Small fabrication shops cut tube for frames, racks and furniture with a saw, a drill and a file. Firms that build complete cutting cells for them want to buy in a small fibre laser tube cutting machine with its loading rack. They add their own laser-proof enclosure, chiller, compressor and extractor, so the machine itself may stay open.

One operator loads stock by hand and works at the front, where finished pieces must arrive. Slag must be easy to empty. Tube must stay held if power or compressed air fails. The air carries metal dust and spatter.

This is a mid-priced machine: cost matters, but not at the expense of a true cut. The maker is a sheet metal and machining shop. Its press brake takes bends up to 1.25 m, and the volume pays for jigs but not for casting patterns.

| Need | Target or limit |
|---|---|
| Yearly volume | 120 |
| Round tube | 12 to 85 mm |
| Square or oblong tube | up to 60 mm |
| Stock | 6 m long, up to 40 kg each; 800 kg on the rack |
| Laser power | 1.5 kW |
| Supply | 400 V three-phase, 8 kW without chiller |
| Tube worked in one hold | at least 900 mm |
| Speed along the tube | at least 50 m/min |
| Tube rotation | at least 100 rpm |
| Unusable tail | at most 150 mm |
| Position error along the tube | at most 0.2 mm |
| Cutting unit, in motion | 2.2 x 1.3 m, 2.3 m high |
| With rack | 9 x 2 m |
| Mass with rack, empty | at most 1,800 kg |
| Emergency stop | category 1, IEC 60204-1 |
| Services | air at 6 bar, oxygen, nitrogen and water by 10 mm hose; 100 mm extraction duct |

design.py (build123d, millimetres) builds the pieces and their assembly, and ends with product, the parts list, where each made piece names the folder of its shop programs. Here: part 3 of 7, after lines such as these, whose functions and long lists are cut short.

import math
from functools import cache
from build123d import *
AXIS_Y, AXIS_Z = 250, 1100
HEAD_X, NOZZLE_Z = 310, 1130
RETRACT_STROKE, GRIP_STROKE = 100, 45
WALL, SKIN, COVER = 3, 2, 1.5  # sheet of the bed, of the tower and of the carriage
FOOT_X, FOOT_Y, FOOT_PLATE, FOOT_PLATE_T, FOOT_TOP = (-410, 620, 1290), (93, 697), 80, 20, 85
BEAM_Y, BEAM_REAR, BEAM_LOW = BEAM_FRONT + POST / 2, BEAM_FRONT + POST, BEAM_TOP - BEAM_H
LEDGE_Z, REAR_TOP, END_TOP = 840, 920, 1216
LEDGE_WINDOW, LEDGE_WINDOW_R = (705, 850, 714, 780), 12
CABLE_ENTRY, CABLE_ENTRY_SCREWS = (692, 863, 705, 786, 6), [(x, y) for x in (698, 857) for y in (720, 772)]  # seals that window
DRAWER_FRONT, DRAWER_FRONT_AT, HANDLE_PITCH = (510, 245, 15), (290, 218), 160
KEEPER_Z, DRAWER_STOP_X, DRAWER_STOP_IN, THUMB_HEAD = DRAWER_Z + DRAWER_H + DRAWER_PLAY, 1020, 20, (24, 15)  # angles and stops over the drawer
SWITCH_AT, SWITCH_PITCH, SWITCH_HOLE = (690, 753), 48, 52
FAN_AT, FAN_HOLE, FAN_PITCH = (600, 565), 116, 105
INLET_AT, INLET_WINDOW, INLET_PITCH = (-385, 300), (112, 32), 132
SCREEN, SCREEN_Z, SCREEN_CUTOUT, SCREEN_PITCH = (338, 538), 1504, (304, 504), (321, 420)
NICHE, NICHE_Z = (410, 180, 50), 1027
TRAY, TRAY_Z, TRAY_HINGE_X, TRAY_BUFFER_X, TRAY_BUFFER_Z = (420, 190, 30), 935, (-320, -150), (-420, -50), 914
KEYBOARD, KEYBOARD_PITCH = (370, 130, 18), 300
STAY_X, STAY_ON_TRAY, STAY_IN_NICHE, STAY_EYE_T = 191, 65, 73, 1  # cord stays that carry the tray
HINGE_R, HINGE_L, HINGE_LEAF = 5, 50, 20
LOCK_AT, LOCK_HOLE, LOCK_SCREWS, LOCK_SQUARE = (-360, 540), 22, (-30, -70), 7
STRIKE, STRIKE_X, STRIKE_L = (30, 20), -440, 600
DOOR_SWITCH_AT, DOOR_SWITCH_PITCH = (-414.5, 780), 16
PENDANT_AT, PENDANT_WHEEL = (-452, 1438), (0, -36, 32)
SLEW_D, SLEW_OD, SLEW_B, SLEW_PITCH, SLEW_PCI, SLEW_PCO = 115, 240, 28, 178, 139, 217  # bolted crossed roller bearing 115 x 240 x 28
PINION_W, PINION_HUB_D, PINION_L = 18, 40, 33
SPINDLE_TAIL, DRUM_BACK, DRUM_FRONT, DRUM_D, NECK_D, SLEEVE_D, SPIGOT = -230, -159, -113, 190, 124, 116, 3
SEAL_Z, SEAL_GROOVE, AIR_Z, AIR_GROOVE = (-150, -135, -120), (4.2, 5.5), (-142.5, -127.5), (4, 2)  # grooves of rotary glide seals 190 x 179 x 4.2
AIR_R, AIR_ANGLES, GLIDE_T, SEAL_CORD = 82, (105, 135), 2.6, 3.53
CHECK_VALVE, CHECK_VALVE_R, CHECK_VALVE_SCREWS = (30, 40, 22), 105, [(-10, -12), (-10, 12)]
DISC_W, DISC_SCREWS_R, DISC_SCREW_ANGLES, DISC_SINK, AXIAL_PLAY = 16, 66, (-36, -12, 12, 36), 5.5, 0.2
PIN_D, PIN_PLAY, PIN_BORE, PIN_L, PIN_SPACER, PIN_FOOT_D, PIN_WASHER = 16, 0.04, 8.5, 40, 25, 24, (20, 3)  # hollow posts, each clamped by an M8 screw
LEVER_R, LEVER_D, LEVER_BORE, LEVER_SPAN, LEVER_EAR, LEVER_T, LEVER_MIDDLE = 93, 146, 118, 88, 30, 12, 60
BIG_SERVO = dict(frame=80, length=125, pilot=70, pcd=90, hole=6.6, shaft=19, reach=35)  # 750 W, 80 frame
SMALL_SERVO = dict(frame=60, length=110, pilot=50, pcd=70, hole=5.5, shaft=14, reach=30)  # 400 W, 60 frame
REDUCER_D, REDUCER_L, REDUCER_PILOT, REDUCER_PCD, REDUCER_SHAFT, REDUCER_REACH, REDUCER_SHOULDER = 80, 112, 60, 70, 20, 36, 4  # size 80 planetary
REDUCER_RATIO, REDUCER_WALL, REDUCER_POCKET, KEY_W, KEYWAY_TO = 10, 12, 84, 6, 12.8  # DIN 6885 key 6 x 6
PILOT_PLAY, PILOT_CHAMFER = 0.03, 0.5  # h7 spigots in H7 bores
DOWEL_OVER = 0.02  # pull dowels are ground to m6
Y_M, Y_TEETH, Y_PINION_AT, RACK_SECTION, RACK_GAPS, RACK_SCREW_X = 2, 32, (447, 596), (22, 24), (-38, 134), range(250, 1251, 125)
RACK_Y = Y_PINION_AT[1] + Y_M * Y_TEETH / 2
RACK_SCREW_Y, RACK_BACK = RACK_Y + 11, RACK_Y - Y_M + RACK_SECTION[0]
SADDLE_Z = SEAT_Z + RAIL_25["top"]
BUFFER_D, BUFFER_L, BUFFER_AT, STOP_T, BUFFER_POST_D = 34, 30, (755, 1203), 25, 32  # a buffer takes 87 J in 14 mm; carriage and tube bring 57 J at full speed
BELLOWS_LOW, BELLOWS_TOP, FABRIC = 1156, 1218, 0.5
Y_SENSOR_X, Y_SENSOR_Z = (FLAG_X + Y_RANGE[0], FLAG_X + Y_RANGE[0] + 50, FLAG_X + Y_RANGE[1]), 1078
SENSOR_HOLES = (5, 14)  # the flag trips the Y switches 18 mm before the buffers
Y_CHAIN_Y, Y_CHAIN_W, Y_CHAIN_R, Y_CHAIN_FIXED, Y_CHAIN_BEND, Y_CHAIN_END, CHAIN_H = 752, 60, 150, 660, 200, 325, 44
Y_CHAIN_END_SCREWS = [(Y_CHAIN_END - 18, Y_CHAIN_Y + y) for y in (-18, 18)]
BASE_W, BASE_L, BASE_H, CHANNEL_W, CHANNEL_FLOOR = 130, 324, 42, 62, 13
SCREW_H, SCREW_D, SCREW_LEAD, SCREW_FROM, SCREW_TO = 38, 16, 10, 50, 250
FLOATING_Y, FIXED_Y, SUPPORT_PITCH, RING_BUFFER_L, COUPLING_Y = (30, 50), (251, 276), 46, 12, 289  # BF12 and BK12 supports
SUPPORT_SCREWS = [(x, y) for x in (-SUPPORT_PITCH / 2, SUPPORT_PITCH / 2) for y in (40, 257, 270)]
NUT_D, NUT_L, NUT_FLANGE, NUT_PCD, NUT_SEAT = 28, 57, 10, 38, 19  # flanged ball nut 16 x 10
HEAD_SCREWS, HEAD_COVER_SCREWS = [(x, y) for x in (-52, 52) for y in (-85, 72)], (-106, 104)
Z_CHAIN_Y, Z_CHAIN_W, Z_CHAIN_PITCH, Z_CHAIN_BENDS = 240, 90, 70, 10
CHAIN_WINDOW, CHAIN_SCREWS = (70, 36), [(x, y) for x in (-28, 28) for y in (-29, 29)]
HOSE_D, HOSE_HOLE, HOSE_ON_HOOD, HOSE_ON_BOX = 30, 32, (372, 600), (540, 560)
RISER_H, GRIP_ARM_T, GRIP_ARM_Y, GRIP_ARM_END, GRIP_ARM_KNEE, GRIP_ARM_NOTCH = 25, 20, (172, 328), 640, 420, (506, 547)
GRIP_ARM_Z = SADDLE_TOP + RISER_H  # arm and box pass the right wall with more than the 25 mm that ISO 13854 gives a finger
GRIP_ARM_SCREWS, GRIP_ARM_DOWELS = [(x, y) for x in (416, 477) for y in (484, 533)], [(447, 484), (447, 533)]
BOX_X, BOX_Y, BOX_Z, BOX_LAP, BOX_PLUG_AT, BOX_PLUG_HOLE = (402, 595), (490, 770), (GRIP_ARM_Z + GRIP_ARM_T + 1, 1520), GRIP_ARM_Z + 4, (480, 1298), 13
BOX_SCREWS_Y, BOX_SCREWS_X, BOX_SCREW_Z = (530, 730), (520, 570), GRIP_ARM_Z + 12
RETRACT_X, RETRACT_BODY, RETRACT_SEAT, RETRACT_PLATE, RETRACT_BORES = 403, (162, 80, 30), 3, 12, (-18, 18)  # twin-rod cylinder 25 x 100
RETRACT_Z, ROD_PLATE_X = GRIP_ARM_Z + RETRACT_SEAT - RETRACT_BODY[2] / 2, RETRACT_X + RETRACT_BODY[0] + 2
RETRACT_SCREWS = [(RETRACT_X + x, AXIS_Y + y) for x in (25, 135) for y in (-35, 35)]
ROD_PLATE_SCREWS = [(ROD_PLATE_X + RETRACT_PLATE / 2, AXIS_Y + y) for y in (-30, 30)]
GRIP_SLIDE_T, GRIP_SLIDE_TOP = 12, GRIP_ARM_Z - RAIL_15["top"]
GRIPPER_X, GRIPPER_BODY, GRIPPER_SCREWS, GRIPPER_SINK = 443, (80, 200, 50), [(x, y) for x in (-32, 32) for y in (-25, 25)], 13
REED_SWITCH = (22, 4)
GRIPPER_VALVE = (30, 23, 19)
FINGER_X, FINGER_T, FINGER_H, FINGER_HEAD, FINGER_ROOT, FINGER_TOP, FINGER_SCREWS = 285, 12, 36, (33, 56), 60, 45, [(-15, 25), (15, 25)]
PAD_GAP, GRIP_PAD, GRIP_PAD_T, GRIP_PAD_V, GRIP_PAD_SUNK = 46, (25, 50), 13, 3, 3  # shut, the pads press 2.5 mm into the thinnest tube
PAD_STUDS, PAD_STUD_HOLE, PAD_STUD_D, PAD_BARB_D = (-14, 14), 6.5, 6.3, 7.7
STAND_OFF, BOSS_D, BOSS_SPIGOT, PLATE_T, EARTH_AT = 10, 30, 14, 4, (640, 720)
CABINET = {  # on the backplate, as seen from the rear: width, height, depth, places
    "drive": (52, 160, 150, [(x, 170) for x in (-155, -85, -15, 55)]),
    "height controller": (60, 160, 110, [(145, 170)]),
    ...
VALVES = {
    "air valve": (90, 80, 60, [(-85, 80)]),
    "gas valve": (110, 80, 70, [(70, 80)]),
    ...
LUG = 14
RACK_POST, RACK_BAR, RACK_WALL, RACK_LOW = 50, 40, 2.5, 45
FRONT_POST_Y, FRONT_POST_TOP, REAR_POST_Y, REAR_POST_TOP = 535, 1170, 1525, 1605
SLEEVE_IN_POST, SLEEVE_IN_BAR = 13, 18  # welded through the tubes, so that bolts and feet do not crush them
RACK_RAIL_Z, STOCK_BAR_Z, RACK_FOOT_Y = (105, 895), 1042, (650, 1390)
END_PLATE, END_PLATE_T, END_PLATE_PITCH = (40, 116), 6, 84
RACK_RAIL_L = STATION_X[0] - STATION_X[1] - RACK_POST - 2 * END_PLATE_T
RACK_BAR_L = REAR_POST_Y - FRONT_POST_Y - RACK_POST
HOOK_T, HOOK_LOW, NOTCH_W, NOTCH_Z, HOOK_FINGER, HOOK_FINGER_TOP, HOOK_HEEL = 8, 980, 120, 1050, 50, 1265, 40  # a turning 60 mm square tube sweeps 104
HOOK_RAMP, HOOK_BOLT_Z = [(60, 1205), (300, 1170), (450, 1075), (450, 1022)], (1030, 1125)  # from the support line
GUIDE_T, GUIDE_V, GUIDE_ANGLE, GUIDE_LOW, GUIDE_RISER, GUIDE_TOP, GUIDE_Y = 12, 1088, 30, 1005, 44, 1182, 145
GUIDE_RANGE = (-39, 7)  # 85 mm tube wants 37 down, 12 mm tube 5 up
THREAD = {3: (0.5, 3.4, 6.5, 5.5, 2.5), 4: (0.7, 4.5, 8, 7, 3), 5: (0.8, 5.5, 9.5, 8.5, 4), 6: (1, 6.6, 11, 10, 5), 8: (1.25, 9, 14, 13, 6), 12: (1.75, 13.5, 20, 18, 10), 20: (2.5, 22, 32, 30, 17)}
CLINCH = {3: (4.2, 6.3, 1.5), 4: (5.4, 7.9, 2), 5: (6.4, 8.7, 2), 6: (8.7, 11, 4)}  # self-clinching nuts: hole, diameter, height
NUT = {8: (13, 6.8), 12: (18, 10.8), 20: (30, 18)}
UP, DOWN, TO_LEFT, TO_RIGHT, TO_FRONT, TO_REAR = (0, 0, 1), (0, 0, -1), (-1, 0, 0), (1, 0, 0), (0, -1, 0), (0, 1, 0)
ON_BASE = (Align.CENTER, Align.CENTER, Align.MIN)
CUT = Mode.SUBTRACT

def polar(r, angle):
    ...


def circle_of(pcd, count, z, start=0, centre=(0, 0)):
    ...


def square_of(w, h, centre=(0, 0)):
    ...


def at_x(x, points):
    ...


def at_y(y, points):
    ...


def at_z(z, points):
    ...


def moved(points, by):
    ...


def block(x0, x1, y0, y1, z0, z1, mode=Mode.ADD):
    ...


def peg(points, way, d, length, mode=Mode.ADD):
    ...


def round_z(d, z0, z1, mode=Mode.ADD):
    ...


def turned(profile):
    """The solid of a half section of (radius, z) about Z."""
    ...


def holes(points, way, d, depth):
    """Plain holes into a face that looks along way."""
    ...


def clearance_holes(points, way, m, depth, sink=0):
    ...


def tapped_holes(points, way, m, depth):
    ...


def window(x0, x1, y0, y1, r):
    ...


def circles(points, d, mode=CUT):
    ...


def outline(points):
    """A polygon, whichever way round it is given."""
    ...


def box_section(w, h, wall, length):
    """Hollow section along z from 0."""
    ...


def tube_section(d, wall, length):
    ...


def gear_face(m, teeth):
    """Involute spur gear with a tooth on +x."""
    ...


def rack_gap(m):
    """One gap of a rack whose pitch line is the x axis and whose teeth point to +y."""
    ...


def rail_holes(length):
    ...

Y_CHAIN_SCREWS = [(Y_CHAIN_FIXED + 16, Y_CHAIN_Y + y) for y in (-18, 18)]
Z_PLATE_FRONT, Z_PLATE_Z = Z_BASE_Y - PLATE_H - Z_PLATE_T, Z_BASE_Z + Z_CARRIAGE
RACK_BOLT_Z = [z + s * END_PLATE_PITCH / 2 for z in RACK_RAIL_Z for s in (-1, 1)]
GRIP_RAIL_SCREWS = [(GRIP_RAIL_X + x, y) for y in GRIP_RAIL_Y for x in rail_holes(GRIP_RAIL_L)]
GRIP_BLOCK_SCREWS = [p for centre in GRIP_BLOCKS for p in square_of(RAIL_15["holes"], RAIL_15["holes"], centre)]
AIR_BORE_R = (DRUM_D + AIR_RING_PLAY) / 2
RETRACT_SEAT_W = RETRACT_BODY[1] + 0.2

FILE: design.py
def make_gripper_arm():
    right, rear = BOX_X[1] - COVER, BOX_Y[1] - COVER
    with BuildPart() as arm:
        with BuildSketch() as plan:
            outline([(BOX_X[0], GRIP_ARM_Y[0]), (GRIP_ARM_END, GRIP_ARM_Y[0]), (GRIP_ARM_END, GRIP_ARM_Y[1]), (right, GRIP_ARM_KNEE), (right, rear), (GRIP_ARM_NOTCH[0], rear), GRIP_ARM_NOTCH, (BOX_X[0], GRIP_ARM_NOTCH[1])])
            fillet(plan.vertices(), 8)
        extrude(amount=GRIP_ARM_T)
        block(BOX_X[0], GRIP_ARM_END, AXIS_Y - RETRACT_SEAT_W / 2, AXIS_Y + RETRACT_SEAT_W / 2, 0, RETRACT_SEAT, CUT)
        clearance_holes(at_z(GRIP_ARM_T, GRIP_ARM_SCREWS), UP, 8, GRIP_ARM_T, 9)
        holes(at_z(GRIP_ARM_T, GRIP_ARM_DOWELS), UP, 6, GRIP_ARM_T)
        clearance_holes(at_z(GRIP_ARM_T, RETRACT_SCREWS), UP, 5, GRIP_ARM_T, 6)
        tapped_holes(at_z(0, GRIP_RAIL_SCREWS), DOWN, 4, 12)
        tapped_holes([(right, y, BOX_SCREW_Z - GRIP_ARM_Z) for y in BOX_SCREWS_Y], TO_RIGHT, 4, 9)
        tapped_holes([(x, rear, BOX_SCREW_Z - GRIP_ARM_Z) for x in BOX_SCREWS_X], TO_REAR, 4, 9)
    return arm.part


def make_gripper_slide():
    with BuildPart() as slide:
        block(RETRACT_X, ROD_PLATE_X + RETRACT_PLATE, *GRIP_ARM_Y, 0, GRIP_SLIDE_T)
        clearance_holes(at_z(0, GRIP_BLOCK_SCREWS), DOWN, 4, GRIP_SLIDE_T, 4.5)
        clearance_holes(at_z(0, ROD_PLATE_SCREWS), DOWN, 5, GRIP_SLIDE_T)
        holes(at_z(0, moved(GRIPPER_SCREWS, (GRIPPER_X, AXIS_Y))), DOWN, 5, GRIP_SLIDE_T)
    return slide.part


PAD_X, PAD_SEAT_W = FINGER_X + FINGER_HEAD[0] / 2, GRIP_PAD[0] + 0.2


def make_finger():
    """x = 0 on the gripper's jaw, y = 0 on the tube axis."""
    tip, root, pad, (head_l, head_h) = FINGER_X - GRIPPER_X, FINGER_ROOT / 2, PAD_X - GRIPPER_X, FINGER_HEAD
    with BuildPart() as finger:
        with BuildSketch() as view:
            outline([(tip, -head_h / 2), (tip + head_l, -head_h / 2), (tip + head_l + 10, -FINGER_H / 2), (root, -FINGER_H / 2), (root, FINGER_TOP), (-root, FINGER_TOP),
                     (-root - 15, FINGER_H / 2), (tip + head_l + 10, FINGER_H / 2), (tip + head_l, head_h / 2), (tip, head_h / 2)])
            fillet(view.vertices(), 3)
            circles(FINGER_SCREWS, 6)
            circles([(pad, y) for y in PAD_STUDS], PAD_STUD_HOLE)
        extrude(amount=FINGER_T)
        for z in (0, FINGER_T - GRIP_PAD_SUNK):  # the pad's seat takes the pull; one on each face, so that the finger serves either side
            block(pad - PAD_SEAT_W / 2, pad + PAD_SEAT_W / 2, -head_h, head_h, z, z + GRIP_PAD_SUNK, CUT)
    return finger.part


def make_finger_pad():  # x along the tube, z from its back toward the tube; two studs button it into the finger
    top, web, mouth = GRIP_PAD_SUNK + GRIP_PAD_T, FINGER_T - 2 * GRIP_PAD_SUNK, GRIP_PAD_V * math.tan(math.radians(60))
    with BuildPart() as pad:
        with BuildSketch():
            RectangleRounded(*GRIP_PAD, 2)
        extrude(amount=top, taper=1)
        with BuildSketch(Plane.YZ):
            outline([(-mouth, top), (0, top - GRIP_PAD_V), (mouth, top)])
        extrude(amount=GRIP_PAD[0], both=True, mode=CUT)
        with Locations(*[(0, y) for y in PAD_STUDS]):
            add(turned([(0, 0), (PAD_STUD_D / 2, 0), (PAD_STUD_D / 2, -web), (PAD_BARB_D / 2, -web), (PAD_BARB_D / 2, -web - 1), (PAD_STUD_D / 2.5, -web - GRIP_PAD_SUNK), (0, -web - GRIP_PAD_SUNK)]))
    return pad.part


# ================================================================ loading rack
def make_front_post():
    with BuildPart() as post:
        box_section(RACK_POST, RACK_POST, RACK_WALL, FRONT_POST_TOP - RACK_LOW)
        holes([(RACK_POST / 2, 0, z - RACK_LOW) for z in (*RACK_BOLT_Z, *HOOK_BOLT_Z)], TO_RIGHT, SLEEVE_IN_POST, RACK_POST)
    return post.part


def make_rear_post():
    with BuildPart() as post:
        box_section(RACK_POST, RACK_POST, RACK_WALL, REAR_POST_TOP - RACK_LOW)
        holes([(RACK_POST / 2, 0, z - RACK_LOW) for z in RACK_BOLT_Z], TO_RIGHT, SLEEVE_IN_POST, RACK_POST)
    return post.part


def make_stock_bar():
    with BuildPart() as bar:
        box_section(RACK_BAR, RACK_BAR, RACK_WALL, RACK_BAR_L)
    return bar.part


def make_foot_bar():
    with BuildPart() as bar:
        box_section(RACK_BAR, RACK_BAR, RACK_WALL, RACK_BAR_L)
        holes([(RACK_BAR / 2, 0, y - FRONT_POST_Y - RACK_POST / 2) for y in RACK_FOOT_Y], TO_RIGHT, SLEEVE_IN_BAR, RACK_BAR)
    return bar.part


def make_rack_rail():
    with BuildPart() as rail:
        box_section(RACK_BAR, RACK_BAR, RACK_WALL, RACK_RAIL_L)
    return rail.part


def make_rail_end():
    with BuildPart() as plate:
        with BuildSketch():
            RectangleRounded(END_PLATE[0] + 8, END_PLATE[1], 4)
            circles([(0, s * END_PLATE_PITCH / 2) for s in (-1, 1)], THREAD[8][1])
        extrude(amount=END_PLATE_T)
    return plate.part


def make_hook_plate():
    """Stop finger, notch and ramp; x = 0 is the support line, y = 0 the tube axis."""
    back, post = -NOTCH_W / 2 - HOOK_FINGER, FRONT_POST_Y - AXIS_Y
    shape = [(back, HOOK_FINGER_TOP), (-NOTCH_W / 2, HOOK_FINGER_TOP), (-NOTCH_W / 2, NOTCH_Z), (NOTCH_W / 2, NOTCH_Z), *HOOK_RAMP, (post + RACK_POST / 2, HOOK_LOW), (back + HOOK_HEEL, HOOK_LOW), (back, HOOK_LOW + HOOK_HEEL)]
    with BuildPart() as plate:
        with BuildSketch() as view:
            outline(moved(shape, (0, -AXIS_Z)))
            fillet(view.vertices(), 6)
            circles([(y, z - AXIS_Z) for y in (GUIDE_Y, post) for z in HOOK_BOLT_Z], THREAD[8][1])
        extrude(amount=HOOK_T)
    return plate.part


def make_tube_guide():
    """A V that the stock turns and slides in; its slots set the height for each diameter."""
    rim = GUIDE_V + NOTCH_W / 2 * math.tan(math.radians(GUIDE_ANGLE))
    near, far = GUIDE_Y - GUIDE_RISER / 2, GUIDE_Y + GUIDE_RISER / 2
    shape = [(-NOTCH_W / 2 - 10, rim), (-NOTCH_W / 2, rim), (0, GUIDE_V), (NOTCH_W / 2, rim), (near, rim), (near, GUIDE_TOP), (far, GUIDE_TOP), (far, GUIDE_LOW), (-NOTCH_W / 2 - 10, GUIDE_LOW)]
    with BuildPart() as guide:
        with BuildSketch() as view:
            outline(moved(shape, (0, -AXIS_Z)))
            fillet(view.vertices(), 4)
            with Locations(*[(GUIDE_Y, z - AXIS_Z - sum(GUIDE_RANGE) / 2) for z in HOOK_BOLT_Z]):
                SlotCenterToCenter(GUIDE_RANGE[1] - GUIDE_RANGE[0], THREAD[8][1], rotation=90, mode=CUT)
        extrude(amount=GUIDE_T)
    return guide.part


# ================================================================ standard parts, modelled to their catalogue sizes
def hexagon(across_flats, z0, z1, mode=Mode.ADD):
    corners = [(*polar(across_flats / math.sqrt(3), 60 * k), z0) for k in range(6)]
    extrude(Face(Wire.make_polygon(corners)), amount=z1 - z0, dir=UP, mode=mode)


def shank(m, length):
    lead = min(0.12 * m, 0.6)
    return [(0, -length), (m / 2 - lead, -length), (m / 2, lead - length), (m / 2, 0)]


@cache
def make_cap_screw(m, length):  # ISO 4762
    r = THREAD[m][3] / 2
    with BuildPart() as screw:
        add(turned([*shank(m, length), (r, 0), (r, 0.9 * m), (0.9 * r, m), (0, m)]))
        hexagon(THREAD[m][4], 0.45 * m, m, CUT)
    return screw.part


@cache
def make_button_screw(m, length):  # ISO 7380
    r, h = {3: 2.85, 4: 3.8, 5: 4.75, 6: 5.25}[m], 0.55 * m
    with BuildPart() as screw:
        add(turned([*shank(m, length), (r, 0), (r, 0.15 * h), (0.9 * r, 0.4 * h), (0.72 * r, 0.72 * h), (0.41 * r, h), (0, h)]))
        hexagon(THREAD[m][4] * 0.62, 0.4 * h, h, CUT)
    return screw.part


@cache
def make_hex_bolt(m, length):  # ISO 4017
    with BuildPart() as bolt:
        add(turned([*shank(m, length), (0, 0)]))
        hexagon(NUT[m][0], 0, 5.3)
    return bolt.part


@cache
def make_nut(m):  # ISO 4032
    with BuildPart() as nut:
        hexagon(NUT[m][0], 0, NUT[m][1])
        round_z(m, 0, NUT[m][1], CUT)
    return nut.part


@cache
def make_sleeve(d, bore, length):  # washers and spacers
    with BuildPart() as sleeve:
        tube_section(d, (d - bore) / 2, length)
    return sleeve.part


@cache
def make_dowel(d, length):  # ISO 2338
    with BuildPart() as pin:
        add(turned([(0, 0), (d / 2 - 0.5, 0), (d / 2, 1), (d / 2, length - 1), (d / 2 - 0.5, length), (0, length)]))
    return pin.part


@cache
def make_clinch_nut(m):  # its body stands on z = 0, its shank is in the sheet
    hole, d, height = CLINCH[m]
    with BuildPart() as nut:
        add(turned([(m / 2, -0.9), (hole / 2, -0.9), (hole / 2, 0), (d / 2, 0), (d / 2, height), (m / 2, height)]))
    return nut.part


def make_lock_nut():  # ISO 7040 M8
    with BuildPart() as nut:
        add(make_nut(8))
        add(turned([(4, NUT[8][1]), (6.1, NUT[8][1]), (5.2, 9.2), (4, 9.2)]))
    return nut.part


@cache
def make_buffer(length, d=15):  # and the magnetic catch, which has the same stud
    with BuildPart() as buffer:
        add(turned([*shank(4, 8), (d / 2, 0), (d / 2, length), (0, length)]))
    return buffer.part


def make_y_buffer():
    r = BUFFER_D / 2
    with BuildPart() as buffer:
        add(turned([*shank(6, 11), (0.7 * r, 0), (r, 0.35 * BUFFER_L), (r, 0.65 * BUFFER_L), (0.7 * r, BUFFER_L), (0, BUFFER_L)]))
    return buffer.part


def make_pull_dowel(d, length, m, depth):  # ISO 8735, its thread in the end on z = 0
    with BuildPart() as pin:
        add(make_dowel(d + DOWEL_OVER, length))
        holes([(0, 0, 0)], DOWN, m, depth)
    return pin.part


def make_eye_bolt():  # DIN 580 M12
    with BuildPart() as eye:
        add(turned([*shank(12, 20.5), (15, 0), (15, 4), (9, 9), (0, 9)]))
        with Locations(Pos(0, 0, 26) * Rot(90, 0, 0)):
            Torus(21, 6)
    return eye.part


def make_thumb_screw():  # DIN 464 M6 x 10
    d, height = THUMB_HEAD
    with BuildPart() as screw:
        add(turned([*shank(6, 10), (d / 4, 0), (d / 4, height - 5), (d / 2, height - 5), (d / 2, height), (0, height)]))
    return screw.part


def make_glide_seal():  # a PTFE ring on an O-ring that the groove squeezes from 3.53 to 3 mm; drawn as one piece
    half = (SEAL_GROOVE[0] - AXIAL_PLAY) / 2
    with BuildPart() as seal:
        Torus(DRUM_D / 2 - SEAL_GROOVE[1] + SEAL_CORD / 2 - 0.3, SEAL_CORD / 2)
        add(turned([(AIR_BORE_R - GLIDE_T, -half), (AIR_BORE_R + 0.25, -half), (AIR_BORE_R + 0.25, half), (AIR_BORE_R - GLIDE_T, half)]))
    return seal.part


def make_check_valve():
    with BuildPart() as valve:
        Box(*CHECK_VALVE, align=ON_BASE)
        clearance_holes(at_z(CHECK_VALVE[2], CHECK_VALVE_SCREWS), UP, 4, CHECK_VALVE[2])
    return valve.part


def make_push_in_fitting():
    with BuildPart() as fitting:
        add(turned([*shank(8, 6), (5.5, 0), (5.5, 19), (0, 19)]))
        hexagon(11, 0, 6)
        round_z(4, -6, 19, CUT)
    return fitting.part


def make_machine_foot():
    with BuildPart() as foot:
        add(turned([(0, 0), (40, 0), (40, 8), (22, 14), (10, 14), (10, FOOT_TOP), (0, FOOT_TOP)]))
        hexagon(24, 14, 24)
    return foot.part


def make_rack_foot_base():
    with BuildPart() as base:
        add(turned([(0, 0), (34, 0), (34, 9), (14, 26), (6, 26), (6, 10), (0, 10)]))
    return base.part


def make_rack_foot_stud():
    with BuildPart() as stud:
        round_z(12, 10, 145)
        hexagon(17, 26, 33)
    return stud.part


def make_weld_boss():
    with BuildPart() as boss:
        round_z(BOSS_D, 0, STAND_OFF)
        round_z(BOSS_SPIGOT, STAND_OFF, STAND_OFF + WALL)
        round_z(6, 0, STAND_OFF + WALL, CUT)
    return boss.part


def make_standoff():
    with BuildPart() as standoff:
        hexagon(5.5, 0, STAND_OFF)
        round_z(3, -6, 0)
        round_z(3, 3, STAND_OFF, CUT)
    return standoff.part


def make_gland(grips):  # M32 x 1.5, closed on the corrugated hose or the mains cable
    with BuildPart() as gland:
        add(turned([(12, -11), (HOSE_HOLE / 2, -11), (HOSE_HOLE / 2, 0), (21, 0), (21, 30), (19.5, 38), (grips / 2, 38), (grips / 2, 8), (12, 8)]))
    return gland.part


def make_gland_nut():
    with BuildPart() as nut:
        hexagon(38, 0, 6)
        round_z(HOSE_HOLE, 0, 6, CUT)
    return nut.part


def make_grommet(hole, t, bore=0):  # for sheet t thick
    r = hole / 2
    with BuildPart() as grommet:
        add(turned([(0, -t - 2), (r, -t - 2), (r + 1, -t), (r, -t), (r, 0), (r + 3.5, 0), (r + 3, 3), (0, 4)]))
        if bore:
            round_z(bore, -t - 2, 4, CUT)
    return grommet.part


def make_edge_trim(opening, r, sheet=WALL, cut_at=None):  # laid round a cable window in sheet that lies on z = 0
    (x0, x1, y0, y1), lip, t = opening, 5, 1.5
    with BuildPart() as trim:
        for z, height, over in ((-t, t, lip), (0, sheet, 0), (sheet, t, lip)):
            with BuildSketch(Plane.XY.offset(z)):
                with Locations(((x0 + x1) / 2, (y0 + y1) / 2)):
                    RectangleRounded(x1 - x0 + 2 * over, y1 - y0 + 2 * over, r + over)
                window(x0 + t, x1 - t, y0 + t, y1 - t, r - t)
            extrude(amount=height)
        if cut_at:
            block(cut_at, x1 + lip, y0 - lip, y1 + lip, -t, sheet + t, CUT)
    return trim.part


LANE_D, FIBRE_LANE = (6, 8, 6, 8, 6, 4, 6, 10, 6, 10, 6, 5, 8, 6, 6, 6, 6, 6), 9  # what lies in the Y chain, between its separators
Y_SENSOR_RISERS = [(LEDGE_WINDOW[1] - 40 + 10 * k, BEAM_REAR + 18) for k in range(len(Y_SENSOR_X))]

def chain_lane(k):
    return Y_CHAIN_Y + 8.2 * (k % 6 - 2.5), 11 * (k // 6 - 1)


def riser(k):
    """Where a lane comes up through the ledge."""
    return LEDGE_WINDOW[1] - 26 + 13 * (k % 2) - 26 * (k // 6), chain_lane(k)[0]


FIBRE_WAY, FIBRE_ENTRY = (*polar(1, 150),), (Y_CHAIN_FIXED + polar(Y_CHAIN_R, 60)[0], Y_CHAIN_Y, LEDGE_Z + CHAIN_H / 2 - Y_CHAIN_R + polar(Y_CHAIN_R, 60)[1])


def make_cable_entry():  # split frame with a seal for each lead; the fibre goes through aslant, on its own bend
    x0, x1, y0, y1, t = CABLE_ENTRY
    way = Vector(FIBRE_WAY[0], 0, FIBRE_WAY[1])
    with BuildPart() as entry:
        block(x0, x1, y0, y1, LEDGE_Z, LEDGE_Z + t)
        for k, d in enumerate(LANE_D):
            if k != FIBRE_LANE:
                holes([(*riser(k), LEDGE_Z + t)], UP, d + 0.2, t)
        holes(at_z(LEDGE_Z + t, Y_SENSOR_RISERS), UP, 4.2, t)
        peg([Vector(FIBRE_ENTRY) - way * 30], way, LANE_D[FIBRE_LANE] + 1, 60, CUT)
        clearance_holes(at_z(LEDGE_Z + t, CABLE_ENTRY_SCREWS), UP, 4, t)
    return entry.part


STAY_REACH, STAY_RISE = 2 * HINGE_R + TRAY[1] / 2 + STAY_ON_TRAY + NICHE[2], NICHE_Z + STAY_IN_NICHE - TRAY_Z


def make_tray_stay():
    """A cord from an eye that lies on the origin to one that stands against the niche's back."""
    low, high = Vector(0, 8, 1.2), Vector(0, STAY_REACH - 1.2, STAY_RISE - 8)
    with BuildPart() as stay:
        for plane in (Plane((0, 0, 0), TO_REAR, UP), Plane((0, STAY_REACH, STAY_RISE), DOWN, TO_FRONT)):
            with BuildSketch(plane):
                Circle(4.5)
                Rectangle(11, 4, align=(Align.MIN, Align.CENTER))
                Circle(THREAD[4][1] / 2, mode=CUT)
            extrude(amount=STAY_EYE_T)
        peg([low], high - low, 2, (high - low).length)
    return stay.part


def make_earth_lug():
    with BuildPart() as lug:
        tube_section(12, 2.8, 1)
        block(-3, 3, -22, -5, 0, 1)
        block(-3, 3, -22, -11, 1, 6)
    return lug.part


# ================================================================ guides and drives, to their catalogue sizes
def rail_section(rail, length, play=0):
    w, n, h = rail["w"] / 2 + play, rail["waist"] / 2 + play, rail["h"]
    side = [(w, -play), (w, 0.45 * h), (n, 0.58 * h), (n, 0.68 * h), (w, 0.8 * h), (w, 0.95 * h + play), (w - 0.05 * h, h + play)]
    return Solid.extrude(Face(Wire.make_polygon([(-length / 2, y, z) for y, z in side + [(-y, z) for y, z in side[::-1]]])), (length, 0, 0))


def make_rail(rail, length):
    with BuildPart() as bar:
        add(rail_section(rail, length))
        tops = [(x, 0, rail["h"]) for x in rail_holes(length)]
        holes(tops, UP, rail["hole"], rail["h"])
        holes(tops, UP, rail["head"], rail["sink"])
    return bar.part


def make_rail_block(rail):
    w, gap, top = rail["wide"] / 2, rail["gap"], rail["top"]
    with BuildPart() as carriage:
        block(-rail["steel"] / 2, rail["steel"] / 2, -w, w, gap, top)
        block(-rail["long"] / 2, rail["long"] / 2, -0.97 * w, 0.97 * w, gap, top - 0.05 * (top - gap))  # end caps with their wipers
        add(rail_section(rail, rail["long"], 0.03), mode=CUT)
        holes(at_z(top, square_of(rail["holes"], rail["holes"])), UP, rail["screw"], rail["deep"])
    return carriage.part


def make_y_rack():
    """x = 0 under the pinion, y = 0 on the pitch line, teeth toward +y."""
    pitch, (width, height) = math.pi * Y_M, RACK_SECTION
    gap = [(v.X, min(v.Y, Y_M)) for v in sorted(rack_gap(Y_M).vertices(), key=lambda v: v.X)]
    teeth = [(x - k * pitch, y) for k in range(RACK_GAPS[1], RACK_GAPS[0] - 1, -1) for x, y in gap]
    first, last = teeth[0][0] - 1, teeth[-1][0] + 1
    with BuildPart() as rack:
        extrude(Face(Wire.make_polygon([(first, Y_M - width), (first, Y_M), *teeth, (last, Y_M), (last, Y_M - width)])), amount=height, dir=UP)
        clearance_holes([(Y_PINION_AT[0] - x, RACK_Y - RACK_SCREW_Y, height) for x in RACK_SCREW_X], UP, 6, height, 7)
    return rack.part


def make_y_pinion():
    with BuildPart() as pinion:
        extrude(Plane.XY.offset(18) * gear_face(Y_M, Y_TEETH), amount=24, dir=UP)
        round_z(36, 0, 18)
        round_z(REDUCER_SHAFT, 0, PINION_L, CUT)
        round_z(26, PINION_L, 42, CUT)
        block(0, KEYWAY_TO, -KEY_W / 2, KEY_W / 2, 0, PINION_L, CUT)
    return pinion.part


SERVO_FLANGE = 7


def make_servo(size, brake=0):
    """Flange on z = 0, shaft toward +z, power and encoder sockets toward +x."""
    half, length, flat = size["frame"] / 2, size["length"] + brake, size["pcd"] / math.sqrt(8) - 6
    with BuildPart() as servo:
        with BuildSketch():
            RectangleRounded(2 * half, 2 * half, 4)
        extrude(amount=-SERVO_FLANGE)
        with BuildSketch(Plane.XY.offset(-SERVO_FLANGE)):
            Rectangle(2 * half, 2 * flat)
            Rectangle(2 * flat, 2 * half)
        extrude(amount=SERVO_FLANGE + 26 - length)
        round_z(2 * half - 6, -length, 26 - length)  # encoder cap
        block(half - 5, half + 14, -10, 10, 34 - length, 56 - length)
        block(half - 8, half + 12, -8, 8, 5 - length, 21 - length)
        round_z(size["pilot"] - PILOT_PLAY, 0, 3)
        round_z(size["shaft"] + 0.2, -20, 3, CUT)
        holes(circle_of(size["pcd"], 4, 0, 45), UP, size["hole"], SERVO_FLANGE)
    return servo.part


def make_servo_shaft(size):
    with BuildPart() as shaft:
        add(turned([(0, -19.9), (size["shaft"] / 2, -19.9), (size["shaft"] / 2, size["reach"] - 0.6), (size["shaft"] / 2 - 0.6, size["reach"]), (0, size["reach"])]))
    return shaft.part


CLAMP_Z, CLAMP_OFF = 12 - REDUCER_L, 14  # the screw of the reducer's input hub


def make_reducer():
    """Output flange on z = 0, motor flange on z = -REDUCER_L."""
    with BuildPart() as housing:
        round_z(REDUCER_D, 40 - REDUCER_L, 0)
        round_z(REDUCER_PILOT - PILOT_PLAY, 0, 3)
        with BuildSketch(Plane.XY.offset(-REDUCER_L)):
            RectangleRounded(REDUCER_D, REDUCER_D, 4)
        extrude(amount=40)
        round_z(30.2, -REDUCER_L, 3, CUT)
        round_z(46, -REDUCER_L, 38 - REDUCER_L, CUT)
        round_z(BIG_SERVO["pilot"], -REDUCER_L, 4 - REDUCER_L, CUT)
        holes([(REDUCER_D / 2, CLAMP_OFF, CLAMP_Z)], TO_RIGHT, 12, REDUCER_D / 2)
        holes(circle_of(REDUCER_PCD, 4, 0, 45), UP, 6, 15)
        holes(circle_of(BIG_SERVO["pcd"], 4, -REDUCER_L, 45), DOWN, 6, 15)
    return housing.part


def clamp_slit(z0, z1, bore, d, z, off, m, length):
    """A slit toward +y, and across it the seat and thread of a screw that comes from +x."""
    block(-0.75, 0.75, bore / 2 - 1, d, z0, z1, CUT)
    peg([(4, off, z)], TO_RIGHT, THREAD[m][2], d, CUT)
    holes([(4, off, z)], TO_RIGHT, THREAD[m][1], 4)
    holes([(0, off, z)], TO_RIGHT, m, length)


def make_reducer_input():
    with BuildPart() as hub:
        round_z(42, 5 - REDUCER_L, 37.9 - REDUCER_L)
        round_z(30, 37.9 - REDUCER_L, -59.1)
        round_z(12, -59.1, -40)  # sun wheel
        round_z(BIG_SERVO["shaft"], -REDUCER_L, 36 - REDUCER_L, CUT)
        clamp_slit(-REDUCER_L, 22 - REDUCER_L, BIG_SERVO["shaft"], 42, CLAMP_Z, CLAMP_OFF, 5, 20)
    return hub.part


def make_reducer_output():
    with BuildPart() as shaft:
        round_z(30, -59, REDUCER_SHOULDER)
        round_z(12.2, -59, -39.9, CUT)
        round_z(REDUCER_SHAFT, REDUCER_SHOULDER, REDUCER_REACH)
        block(0, KEYWAY_TO - 0.3, -KEY_W / 2, KEY_W / 2, REDUCER_SHOULDER + 3, REDUCER_REACH - 3)
        holes([(0, 0, REDUCER_REACH)], UP, 6, 16)
    return shaft.part


COUPLING_L, COUPLING_D, COUPLING_SCREWS = 35, 32, [(4, 10.5, 6), (4, 10.5, 29)]


def make_coupling():
    with BuildPart() as coupling:
        round_z(COUPLING_D, 0, COUPLING_L)
        round_z(10, 0, 15, CUT)
        round_z(SMALL_SERVO["shaft"], 15, COUPLING_L, CUT)
        for (x, off, z), bore in zip(COUPLING_SCREWS, (10, SMALL_SERVO["shaft"])):
            clamp_slit(z - 6, z + 6, bore, COUPLING_D, z, off, 4, 16)
    return coupling.part


def make_ball_screw():
    """z as the slide's y: floating journal, thread, fixed journal with its lock nut thread, drive end."""
    r = SCREW_D / 2
    with BuildPart() as screw:
        add(turned([(0, SCREW_FROM - 11), (4.5, SCREW_FROM - 11), (5, SCREW_FROM - 10.5), (5, SCREW_FROM), (r - 0.5, SCREW_FROM), (r, SCREW_FROM + 0.5), (r, SCREW_TO - 0.5), (r - 0.5, SCREW_TO),
                    (6, SCREW_TO), (6, SCREW_TO + 36), (5, SCREW_TO + 36), (5, SCREW_TO + 50.5), (4.5, SCREW_TO + 51), (0, SCREW_TO + 51)]))
    return screw.part


def make_ball_nut():
    with BuildPart() as nut:
        round_z(48, -NUT_FLANGE, 0)
        block(-24, 24, -20, 20, -NUT_FLANGE, 0, Mode.INTERSECT)
        round_z(NUT_D - PILOT_PLAY, 0, NUT_L - NUT_FLANGE)
        round_z(SCREW_D + 0.4, -NUT_FLANGE, NUT_L, CUT)
        clearance_holes(circle_of(NUT_PCD, 4, 0, 45), UP, 5, NUT_FLANGE)
    return nut.part


SUPPORT_TOP, SUPPORT_SINK = 56, 10.5


def make_support(span, bore):
    with BuildPart() as housing:
        block(-30, 30, *span, CHANNEL_FLOOR, SUPPORT_TOP)
        holes([(0, span[1], SCREW_H)], TO_REAR, bore + 0.2, span[1] - span[0])
        clearance_holes([(x, y, SUPPORT_TOP) for x, y in SUPPORT_SCREWS if span[0] < y < span[1]], UP, 6, SUPPORT_TOP, SUPPORT_SINK)
    return housing.part


def make_fixed_race():  # inner rings of the angular pair, with collar and lock nut
    with BuildPart() as race:
        round_z(17, SCREW_TO, FIXED_Y[1] + 0.2)
        round_z(22, FIXED_Y[1] + 0.2, SCREW_TO + 35)
        round_z(12, SCREW_TO, SCREW_TO + 35, CUT)
    return race.part


def make_slew_ring(outer):
    p, h, c = SLEW_PITCH / 2, 7.9, SLEW_B / 2
    with BuildPart() as race:
        if outer:
            add(turned([(p + 0.25, 0), (SLEW_OD / 2 - 1.4, 0), (SLEW_OD / 2, 1.4), (SLEW_OD / 2, SLEW_B), (p + 0.25, SLEW_B), (p + 0.25, c + h), (p + 0.25 + h, c), (p + 0.25, c - h)]))
            clearance_holes(circle_of(SLEW_PCO, 12, SLEW_B), UP, 8, SLEW_B, 8.6)
        else:  # the rollers are drawn as one ridge
            add(turned([(SLEW_D / 2, 0), (p - 0.25, 0), (p - 0.25, c - h), (p, c - h), (p + h, c), (p, c + h), (p - 0.25, c + h), (p - 0.25, SLEW_B), (SLEW_D / 2, SLEW_B)]))
            holes(circle_of(SLEW_PCI, 12, SLEW_B), UP, 8, SLEW_B)
    return race.part


EYE_T, EYE_PLAY = PIN_L - PIN_SPACER, 0.3


def make_chuck_cylinder():
    """Rear eye on the origin, rod toward +x."""
    mid = EYE_T / 2
    with BuildPart() as barrel:
        with BuildSketch(Plane.YZ.offset(20)):
            with Locations((0, mid)):
                RectangleRounded(62, 62, 8)
        extrude(amount=100)
        with BuildSketch(Plane.XY.offset(EYE_PLAY)):
            Circle(LEVER_EAR / 2)
            Rectangle(21, 24, align=(Align.MIN, Align.CENTER))
            Circle(PIN_D / 2, mode=CUT)
        extrude(amount=EYE_T - 2 * EYE_PLAY)
        holes([(120, 0, mid)], TO_RIGHT, 16.2, 10)
        peg([(30, 0, mid)], TO_RIGHT, 50.2, 80, CUT)
    return barrel.part


def make_chuck_cylinder_rod():
    """Rod eye on the origin, piston toward -x."""
    mid = EYE_T / 2
    with BuildPart() as rod:
        with BuildSketch(Plane.XY.offset(EYE_PLAY)):
            Circle(LEVER_EAR / 2)
            Rectangle(26, 18, align=(Align.MAX, Align.CENTER))
            Circle(PIN_D / 2, mode=CUT)
        extrude(amount=EYE_T - 2 * EYE_PLAY)
        peg([(-26, 0, mid)], TO_LEFT, 16, 73)
        peg([(-99, 0, mid)], TO_LEFT, 50, 22)
    return rod.part


RETRACT_CAP, RETRACT_PISTON, RETRACT_GROOVE_Z = 8, 20, -8


def make_retract_cylinder():
    """End cap on x = 0, rods toward +x on z = 0."""
    (length, width, height), side = RETRACT_BODY, REED_SWITCH[1]
    with BuildPart() as body:
        block(0, length, -width / 2, width / 2, -height / 2, height / 2)
        chamfer(body.edges().filter_by(Axis.X), 1)
        holes([(length, y, 0) for y in RETRACT_BORES], TO_RIGHT, 12.2, length - RETRACT_CAP)
        peg([(RETRACT_CAP, y, 0) for y in RETRACT_BORES], TO_RIGHT, 25.2, RETRACT_STROKE + RETRACT_PISTON, CUT)
        holes(at_z(height / 2, moved(RETRACT_SCREWS, (-RETRACT_X, -AXIS_Y))), UP, 5, 11)
        block(0, length, width / 2 - side, width / 2, RETRACT_GROOVE_Z - side / 2, RETRACT_GROOVE_Z + side / 2, CUT)
    return body.part


ROD_PLATE_TAPS = at_z(GRIP_SLIDE_TOP - RETRACT_Z, moved(ROD_PLATE_SCREWS, (-RETRACT_X, -AXIS_Y)))


def make_retract_rods():
    plate, half = ROD_PLATE_X - RETRACT_X, RETRACT_BODY[1] / 2 - 1
    with BuildPart() as rods:
        block(plate, plate + RETRACT_PLATE, -half, half, GRIP_SLIDE_TOP - RETRACT_Z, RETRACT_BODY[2] / 2 - 2)
        peg([(RETRACT_CAP, y, 0) for y in RETRACT_BORES], TO_RIGHT, 12, plate - RETRACT_CAP)
        peg([(RETRACT_CAP, y, 0) for y in RETRACT_BORES], TO_RIGHT, 25, RETRACT_PISTON)
        holes(ROD_PLATE_TAPS, DOWN, 5, 11)
    return rods.part


def make_reed_switch():
    length, side = REED_SWITCH
    with BuildPart() as switch:
        Box(length, side, side)
    return switch.part


GRIPPER_HALF, GRIPPER_TOP, JAW_TAB = GRIPPER_BODY[0] / 2, GRIP_SLIDE_TOP - GRIP_SLIDE_T - AXIS_Z, PAD_GAP + GRIP_PAD_T + FINGER_T
GRIPPER_LOW, GRIPPER_GROOVE_Z = GRIPPER_TOP - GRIPPER_BODY[2], GRIPPER_TOP - GRIPPER_BODY[2] / 2


def make_gripper():
    """Origin on the tube axis below it; the jaws run along y."""
    low, half, side = GRIPPER_LOW, GRIPPER_BODY[1] / 2, REED_SWITCH[1]
    with BuildPart() as body:
        block(-GRIPPER_HALF, GRIPPER_HALF, -half, half, low, GRIPPER_TOP)
        chamfer(body.edges().filter_by(Axis.Y), 1)
        block(-14.1, 14.1, -JAW_TAB - 14, JAW_TAB + 14, low, low + 6.1, CUT)
        block(-21.1, 21.1, -JAW_TAB - 14, JAW_TAB + 14, low + 6, low + 14.1, CUT)
        block(-10.2, 10.2, -JAW_TAB - 14, JAW_TAB + 14, low + 14, low + 23, CUT)
        block(GRIPPER_HALF - side, GRIPPER_HALF, -half, half, GRIPPER_GROOVE_Z - side / 2, GRIPPER_GROOVE_Z + side / 2, CUT)
        clearance_holes(at_z(low, GRIPPER_SCREWS), DOWN, 5, GRIPPER_BODY[2], GRIPPER_SINK)
    return body.part


def make_gripper_jaw():
    low, outer = GRIPPER_LOW, JAW_TAB + 14
    with BuildPart() as jaw:
        block(-30, 30, GRIP_STROKE, outer, FINGER_TOP + 1, low - 0.1)
        block(-14, 14, GRIP_STROKE, outer, low - 0.1, low + 6.1)
        block(-21, 21, GRIP_STROKE, outer, low + 6.1, low + 14)
        block(0.5, 10, GRIP_STROKE, outer, low + 14, low + 22)
        block(0.5, 10, -15, GRIP_STROKE, low + 14.3, low + 22)  # its rack
        block(-30, 30, JAW_TAB, outer, 8, FINGER_TOP + 1)
        clearance_holes(at_y(outer, FINGER_SCREWS), TO_REAR, 6, 14)
    return jaw.part


def make_gripper_valve():  # flanged over both ports; its button, toward the operator, lets the fingers go
    length, width, height = GRIPPER_VALVE
    rear, low = GRIPPER_BODY[1] / 2, GRIPPER_LOW + 2
    with BuildPart() as valve:
        block(GRIPPER_HALF, GRIPPER_HALF + length, rear - width, rear, low, low + height)
        peg([(GRIPPER_HALF + length / 2, rear - width, low + height / 2)], TO_FRONT, 8, 3)
    return valve.part


HEAD_EAR = 8


def make_cutting_head():
    """Nozzle tip on the origin: sensor body, window drawer, focus and collimator housings, QBH fibre socket."""
    back, ears = Z_PLATE_FRONT - AXIS_Y, [(x, Z_PLATE_Z + y - NOZZLE_Z) for x, y in HEAD_SCREWS]
    with BuildPart() as head:
        add(turned([(0, 16), (13, 16), (13, 22), (19, 24), (19, 36), (17, 38), (26, 52), (26, 88), (0, 88)]))
        block(-40, 40, -42, back, 88, 380)
        chamfer(head.edges().filter_by(Axis.Z).filter_by(lambda e: e.length > 200), 3)
        for z in (112, 140, 168):  # joints of the window and lens drawers
            block(-38, 38, -43, -41, z - 0.5, z + 0.5, CUT)
        peg([(x, -42, z) for x in (-26, 26) for z in (100, 126, 154)], TO_FRONT, 11, 5)
        block(-30, 30, -44, -42, 200, 360)
        for x, z in ears:
            block(x - 14 if x > 0 else x - 8, x + 8 if x > 0 else x + 14, back - HEAD_EAR, back, z - 10, z + 10)
        clearance_holes(at_y(back, ears), TO_REAR, 6, HEAD_EAR)
        add(turned([(0, 380), (24, 380), (24, 418), (16, 424), (16, 452), (9, 462), (0, 462)]))
        peg([(x, y, 380) for x in (-31, 31) for y in (-26, -8)], UP, 12, 20)  # gas, water and signal ports
    return head.part


def make_nozzle():
    with BuildPart() as nozzle:
        add(turned([(0.75, 0), (2.5, 0), (12, 11), (12, 16), (5, 16)]))
    return nozzle.part


def make_sensor():  # flat inductive switch: tail on the origin; it senses through a broad face at its far end, and goes on either way up
    with BuildPart() as sensor:
        block(-6, 6, 0, 36, 0, 8)
        clearance_holes([(0, y, 8) for y in SENSOR_HOLES], UP, 3, 8)
    return sensor.part


DOOR_SWITCH_TAPS = [(0, 0, s * DOOR_SWITCH_PITCH / 2) for s in (-1, 1)]


def make_door_switch():  # behind the strike; its nose senses the door's skin
    with BuildPart() as switch:
        block(-6, 32, 0, 12, -14, 14)
        peg([(20, 0, 0)], TO_FRONT, 18, 18)
        holes(DOOR_SWITCH_TAPS, TO_FRONT, 3, 9)
    return switch.part


# ================================================================ bellows and chains
def make_bellows(length, width, cloth, pleats):
    depth = math.sqrt(cloth**2 - (length / 2 / pleats) ** 2)

    def section(k):
        side, top = width / 2 - depth * (k % 2), BELLOWS_TOP - depth * (k % 2)
        corners = [(-side, BELLOWS_LOW), (-side, top), (side, top), (side, BELLOWS_LOW), (side - FABRIC, BELLOWS_LOW), (side - FABRIC, top - FABRIC), (FABRIC - side, top - FABRIC), (FABRIC - side, BELLOWS_LOW)]
        return Wire.make_polygon(at_x(length * k / 2 / pleats, corners))
    with BuildPart() as bellows:
        add(Solid.make_loft([section(k) for k in range(2 * pleats + 1)], ruled=True), clean=False)
    return bellows.part


def chain_cheeks(x, toward, outer):
    """The two cheeks of a link that turn about the pin at x."""
    half, r = Z_CHAIN_W / 2, CHAIN_H / 2
    y0, y1 = (half - 4, half) if outer else (half - 8.3, half - 4.3)
    for s in (-1, 1):
        peg([(x, s * y0, 0)], (0, s, 0), CHAIN_H, y1 - y0)
        block(x, x + toward * (r + 2), s * y0, s * y1, -r, r)
        peg([(x, s * (y0 if outer else y1), 0)], (0, s, 0), 10.2 if outer else 10, 4, CUT if outer else Mode.ADD)


def chain_web(x0, x1):
    for s in (-1, 1):
        block(x0, x1, s * (Z_CHAIN_W / 2 - 8.3), s * Z_CHAIN_W / 2, -CHAIN_H / 2, CHAIN_H / 2)


def make_chain_link():
    r, inner = CHAIN_H / 2, Z_CHAIN_W / 2 - 8.3
    with BuildPart() as link:
        chain_cheeks(0, 1, True)
        chain_cheeks(Z_CHAIN_PITCH, -1, False)
        chain_web(r + 2, Z_CHAIN_PITCH - r - 2)
        for s, gap in ((-1, 8), (1, 1)):  # the lids of the inner and the outer side
            block(gap, Z_CHAIN_PITCH - gap, 0.3 - inner, inner - 0.3, s * (r - 3), s * r)
            block(r + 2, Z_CHAIN_PITCH - r - 2, -inner, inner, s * (r - 3), s * r)
    return link.part


CHAIN_FOOT = 4


def make_chain_end(outer):
    """Foot on x = 0, pin one pitch above it."""
    r = CHAIN_H / 2
    with BuildPart() as end:
        chain_cheeks(Z_CHAIN_PITCH, -1, outer)
        chain_web(0, Z_CHAIN_PITCH - r - 2)
        for s in (-1, 1):
            block(0, Z_CHAIN_PITCH - r - 2, -Z_CHAIN_W / 2, Z_CHAIN_W / 2, s * (r - 3), s * r)
        block(0, CHAIN_FOOT, -Z_CHAIN_W / 2, Z_CHAIN_W / 2, -35, 35)
        block(0, CHAIN_FOOT, -CHAIN_WINDOW[0] / 2, CHAIN_WINDOW[0] / 2, -CHAIN_WINDOW[1] / 2, CHAIN_WINDOW[1] / 2, CUT)
        clearance_holes(at_x(CHAIN_FOOT, CHAIN_SCREWS), TO_RIGHT, 3, CHAIN_FOOT)
    return end.part


Y_CHAIN_Z = LEDGE_Z + CHAIN_H / 2


def y_chain_path(s):
    """Point and heading at s along the Y chain from its fixed end: x, z, degrees."""
    lower, bend = Y_CHAIN_FIXED - Y_CHAIN_BEND, math.pi * Y_CHAIN_R
    turn = math.degrees(min(max(s - lower, 0), bend) / Y_CHAIN_R)
    x, z = polar(Y_CHAIN_R, -90 - turn)
    return Y_CHAIN_BEND + x + max(lower - s, 0) + max(s - lower - bend, 0), Y_CHAIN_Z + Y_CHAIN_R + z, 180 - turn


def make_y_chain():
    r, half, length = CHAIN_H / 2, Y_CHAIN_W / 2, Y_CHAIN_FIXED + Y_CHAIN_END - 2 * Y_CHAIN_BEND + math.pi * Y_CHAIN_R
    with BuildPart() as chain:
        with BuildSketch(Plane.XZ) as side:
            with Locations((Y_CHAIN_BEND, Y_CHAIN_Z + Y_CHAIN_R)):
                Circle(Y_CHAIN_R + r)
                Circle(Y_CHAIN_R - r, mode=CUT)
                Rectangle(2 * Y_CHAIN_R, 3 * Y_CHAIN_R, align=(Align.MIN, Align.CENTER), mode=CUT)
            for end, z in ((Y_CHAIN_FIXED, Y_CHAIN_Z), (Y_CHAIN_END, Y_CHAIN_Z + 2 * Y_CHAIN_R)):
                outline([(Y_CHAIN_BEND, z - r), (end, z - r), (end, z + r), (Y_CHAIN_BEND, z + r)])
            circles([y_chain_path(s)[:2] for s in range(20, int(length), 60)], 10)
        for y in (half, 4 - half):
            extrude(Pos(0, y, 0) * side.sketch, amount=4, dir=TO_FRONT)
        bars = [Pos(x, 0, z) * Rot(0, -heading, 0) * Pos(0, 0, s * (r - 2)) for x, z, heading in map(y_chain_path, range(50, int(length) - 15, 60)) for s in (-1, 1)]
        with Locations(*bars):
            Box(20, Y_CHAIN_W - 4, 2.5)
        block(Y_CHAIN_FIXED - 10, Y_CHAIN_FIXED + 28, -half, half, LEDGE_Z, LEDGE_Z + 3)
        clearance_holes(at_z(LEDGE_Z + 3, moved(Y_CHAIN_SCREWS, (0, -Y_CHAIN_Y))), UP, 5, 3)
    return chain.part


def make_y_chain_end():
    half, top = Y_CHAIN_W / 2 + 0.3, Y_CHAIN_Z + 2 * Y_CHAIN_R + CHAIN_H / 2
    with BuildPart() as end:
        block(Y_CHAIN_END - 36, Y_CHAIN_END, -half - 3, half + 3, top - CHAIN_H, SADDLE_Z)
        block(Y_CHAIN_END - 36, Y_CHAIN_END, -half, half, top - CHAIN_H, top + 0.3, CUT)
        holes(at_z(SADDLE_Z, moved(Y_CHAIN_END_SCREWS, (0, -Y_CHAIN_Y))), UP, 4, SADDLE_Z - top)
    return end.part


# ================================================================ fittings of the console and the cabinet
def make_hinge_leaf(pinned):
    half, s = HINGE_L / 2, 1 if pinned else -1
    with BuildPart() as leaf:
        for z0, z1 in ((-half, -half / 2), (half / 2, half)) if pinned else ((0.1 - half / 2, half / 2 - 0.1),):
            round_z(2 * HINGE_R, z0, z1)
            block(0, HINGE_LEAF, s * (HINGE_R - 2), s * HINGE_R, z0, z1)
        block(HINGE_R + 1, HINGE_LEAF, s * (HINGE_R - 2), s * HINGE_R, -half, half)
        round_z(5 if pinned else 5.2, -half, half, Mode.ADD if pinned else CUT)
    return leaf.part


LOCK_DEPTH = STRIKE[1] + SKIN


def make_lock_body():
    with BuildPart() as body:
        with BuildSketch():
            with Locations((0, -36)):
                RectangleRounded(30, 112, 10)
        extrude(amount=9)
        round_z(LOCK_HOLE - 0.4, -14, 0)
        round_z(10.1, -14, 9, CUT)
        holes([(0, y, 0) for y in LOCK_SCREWS], DOWN, 4, 7.5)
    return body.part


def make_lock_handle():
    with BuildPart() as handle:
        with BuildSketch(Plane.XY.offset(9.1)):
            with Locations((0, -36)):
                SlotOverall(92, 18, rotation=90)
        extrude(amount=7)
        round_z(10, -LOCK_DEPTH, 9.1)
        block(-LOCK_SQUARE / 2, LOCK_SQUARE / 2, -LOCK_SQUARE / 2, LOCK_SQUARE / 2, -LOCK_DEPTH - 2.5, -LOCK_DEPTH)
        holes([(0, 0, -LOCK_DEPTH - 2.5)], DOWN, 5, 13)
    return handle.part


def make_lock_tongue():
    with BuildPart() as tongue:
        with BuildSketch():
            with Locations((-26, 0)):
                SlotOverall(72, 20)
            Rectangle(LOCK_SQUARE + 0.1, LOCK_SQUARE + 0.1, mode=CUT)
        extrude(amount=-3)
    return tongue.part


def make_handle():
    with BuildPart() as handle:
        with BuildLine(Plane.XZ):
            FilletPolyline((-HANDLE_PITCH / 2, 0), (-HANDLE_PITCH / 2, 30), (HANDLE_PITCH / 2, 30), (HANDLE_PITCH / 2, 0), radius=12)
        with BuildSketch():
            with Locations((-HANDLE_PITCH / 2, 0)):
                Circle(7)
        sweep()
        holes([(s * HANDLE_PITCH / 2, 0, 0) for s in (-1, 1)], DOWN, 6, 14)
    return handle.part


def make_panel_pc():
    with BuildPart() as pc:
        with BuildSketch():
            RectangleRounded(*SCREEN, 6)
        extrude(amount=10)
        block(-134, 134, -238, 238, 9.4, 10, CUT)  # the 21.5 inch display
        block(2 - SCREEN_CUTOUT[0] / 2, SCREEN_CUTOUT[0] / 2 - 2, 2 - SCREEN_CUTOUT[1] / 2, SCREEN_CUTOUT[1] / 2 - 2, -50, 0)
        holes(at_z(0, square_of(*SCREEN_PITCH)), DOWN, 4, 7.5)
    return pc.part


def make_keyboard():
    width, depth, height = KEYBOARD
    with BuildPart() as board:
        with BuildSketch():
            RectangleRounded(width, depth, 6)
        extrude(amount=height - 5)
        with Locations((-38, 0, height - 5)), GridLocations(19, 19, 14, 6):
            Box(16, 16, 5, align=ON_BASE)
        block(108, 172, -35, 35, height - 6, height, CUT)  # touch pad
        holes([(s * KEYBOARD_PITCH / 2, 0, 0) for s in (-1, 1)], DOWN, 4, 8)
    return board.part


WHEEL_SHAFT = [(0, 0), (0, -8), (6, -8), (6, -5), (3, -5), (3, 0)]


def make_pendant():
    with BuildPart() as case:
        with BuildSketch() as view:
            outline([(-46, 103), (-41, -103), (41, -103), (46, 103)])
            fillet(view.vertices().group_by(Axis.Y)[-1], 14)
            fillet(view.vertices().group_by(Axis.Y)[0], 36)
        extrude(amount=32)
        fillet(case.edges().group_by(Axis.Z)[-1], 6)
        block(-28, 28, 58, 90, 31, 32, CUT)
        with Locations(PENDANT_WHEEL):
            add(turned(WHEEL_SHAFT), mode=CUT)
        with Locations((0, 28, 32)), GridLocations(17, 15, 4, 3):
            Box(12, 9, 1.5, align=ON_BASE)
    return case.part


def make_pendant_wheel():
    with BuildPart() as wheel:
        add(turned([(0, 0), (29, 0), (29, 6), (26, 10), (20, 10), (20, 3), (9, 3), (9, 11), (0, 11)]))
        add(turned(WHEEL_SHAFT))
    return wheel.part


def make_push_button():
    with BuildPart() as button:
        add(turned([(0, -14), (11, -14), (11, 0), (14.7, 0), (14.7, 8), (13.5, 11), (11.5, 11), (11.5, 9), (11, 9), (11, 12), (0, 13)]))
    return button.part


def make_stop_button():
    with BuildPart() as button:
        add(turned([(0, -14), (11, -14), (11, 0), (14.7, 0), (14.7, 11), (9, 11), (9, 20), (20, 20), (20, 30), (17, 36), (10, 38.5), (0, 39)]))
    return button.part


def make_contact_block():  # with the fixing ring; z points into the tower
    with BuildPart() as contacts:
        round_z(29, 0, 14)
        block(-15, 15, -20, 20, 14, 48)
        round_z(22, 0, 13, CUT)
    return contacts.part


def make_main_switch():
    with BuildPart() as switch:
        with BuildSketch():
            RectangleRounded(64, 64, 5)
        extrude(amount=6)
        round_z(SWITCH_HOLE - 1, -62, 0)
        clearance_holes(at_z(6, square_of(SWITCH_PITCH, SWITCH_PITCH)), UP, 4, 6)
    return switch.part


def make_main_switch_knob():
    with BuildPart() as knob:
        round_z(46, 6, 18)
        with BuildSketch(Plane.XY.offset(18)):
            SlotOverall(50, 14, rotation=90)
        extrude(amount=20)
    return knob.part


def make_filter(depth):  # with its fan, or as the outlet
    with BuildPart() as fan:
        with BuildSketch():
            RectangleRounded(130, 130, 6)
        extrude(amount=6)
        round_z(FAN_HOLE - 1, -depth, 0)
        with Locations((0, 0, 2)), GridLocations(1, 10, 1, 9):
            Box(88, 5, 4, align=ON_BASE, mode=CUT)
        clearance_holes(at_z(6, square_of(FAN_PITCH, FAN_PITCH)), UP, 4, 6)
    return fan.part


INLET_PORTS = (-44, -22, 0, 22, 44)  # air, oxygen, nitrogen, water in, water out


def make_inlet_block():
    with BuildPart() as inlet:
        block(-INLET_PITCH / 2 - 9, INLET_PITCH / 2 + 9, -22, 22, 0, 10)
        peg([(x, 0, -22) for x in INLET_PORTS], UP, 16, 54)
        holes([(x, 0, 32) for x in INLET_PORTS], UP, 10, 54)
        clearance_holes([(s * INLET_PITCH / 2, 0, 10) for s in (-1, 1)], UP, 5, 10)
    return inlet.part


LUG_T = 2


def lugs(w, h):
    block(-min(w / 2, 15), min(w / 2, 15), -h / 2 - LUG, h / 2 + LUG, 0, LUG_T)
    clearance_holes([(0, s * (h + LUG) / 2, LUG_T) for s in (-1, 1)], UP, 4, LUG_T)


def make_drive(name):  # servo drives and height controller: cooling fins, display, plug-in terminals
    w, h, d, _ = CABINET[name]
    with BuildPart() as drive:
        block(-w / 2, w / 2, -h / 2, h / 2, 0, d - 10)
        lugs(w, h)
        for z in range(12, d - 50, 10):
            block(w / 2 - 10, w / 2, -h / 2, h / 2, z, z + 6, CUT)
        block(-16, 16, h / 2 - 24, h / 2 - 10, d - 11, d - 10, CUT)
        block(6, 18, -h / 2 + 8, 30, d - 10, d)
        for y in (-55, -20, 15):
            block(-18, -6, y - 12, y + 12, d - 10, d - 3)
    return drive.part


def make_switchgear(name, poles):  # stepped case with a row of screw terminals above and below
    w, h, d, _ = CABINET[name]
    with BuildPart() as unit:
        block(-w / 2, w / 2, -h / 2, h / 2, 0, 0.7 * d)
        block(-w / 2, w / 2, -h / 4, h / 4, 0.7 * d, d)
        lugs(w, h)
        holes([((k + 0.5) * w / poles - w / 2, s * 0.375 * h, 0.7 * d) for k in range(poles) for s in (-1, 1)], UP, 5, 6)
    return unit.part


def make_valve(name, stations):  # manifold with a coil on each station
    w, h, d, _ = VALVES[name]
    with BuildPart() as valve:
        block(-w / 2, w / 2, -h / 2, h / 2, 0, 24)
        lugs(w, h)
        with Locations((0, 0, 24)), GridLocations(w / stations, 1, stations, 1):
            Box(w / stations - 6, h - 16, d - 24, align=ON_BASE)
    return valve.part
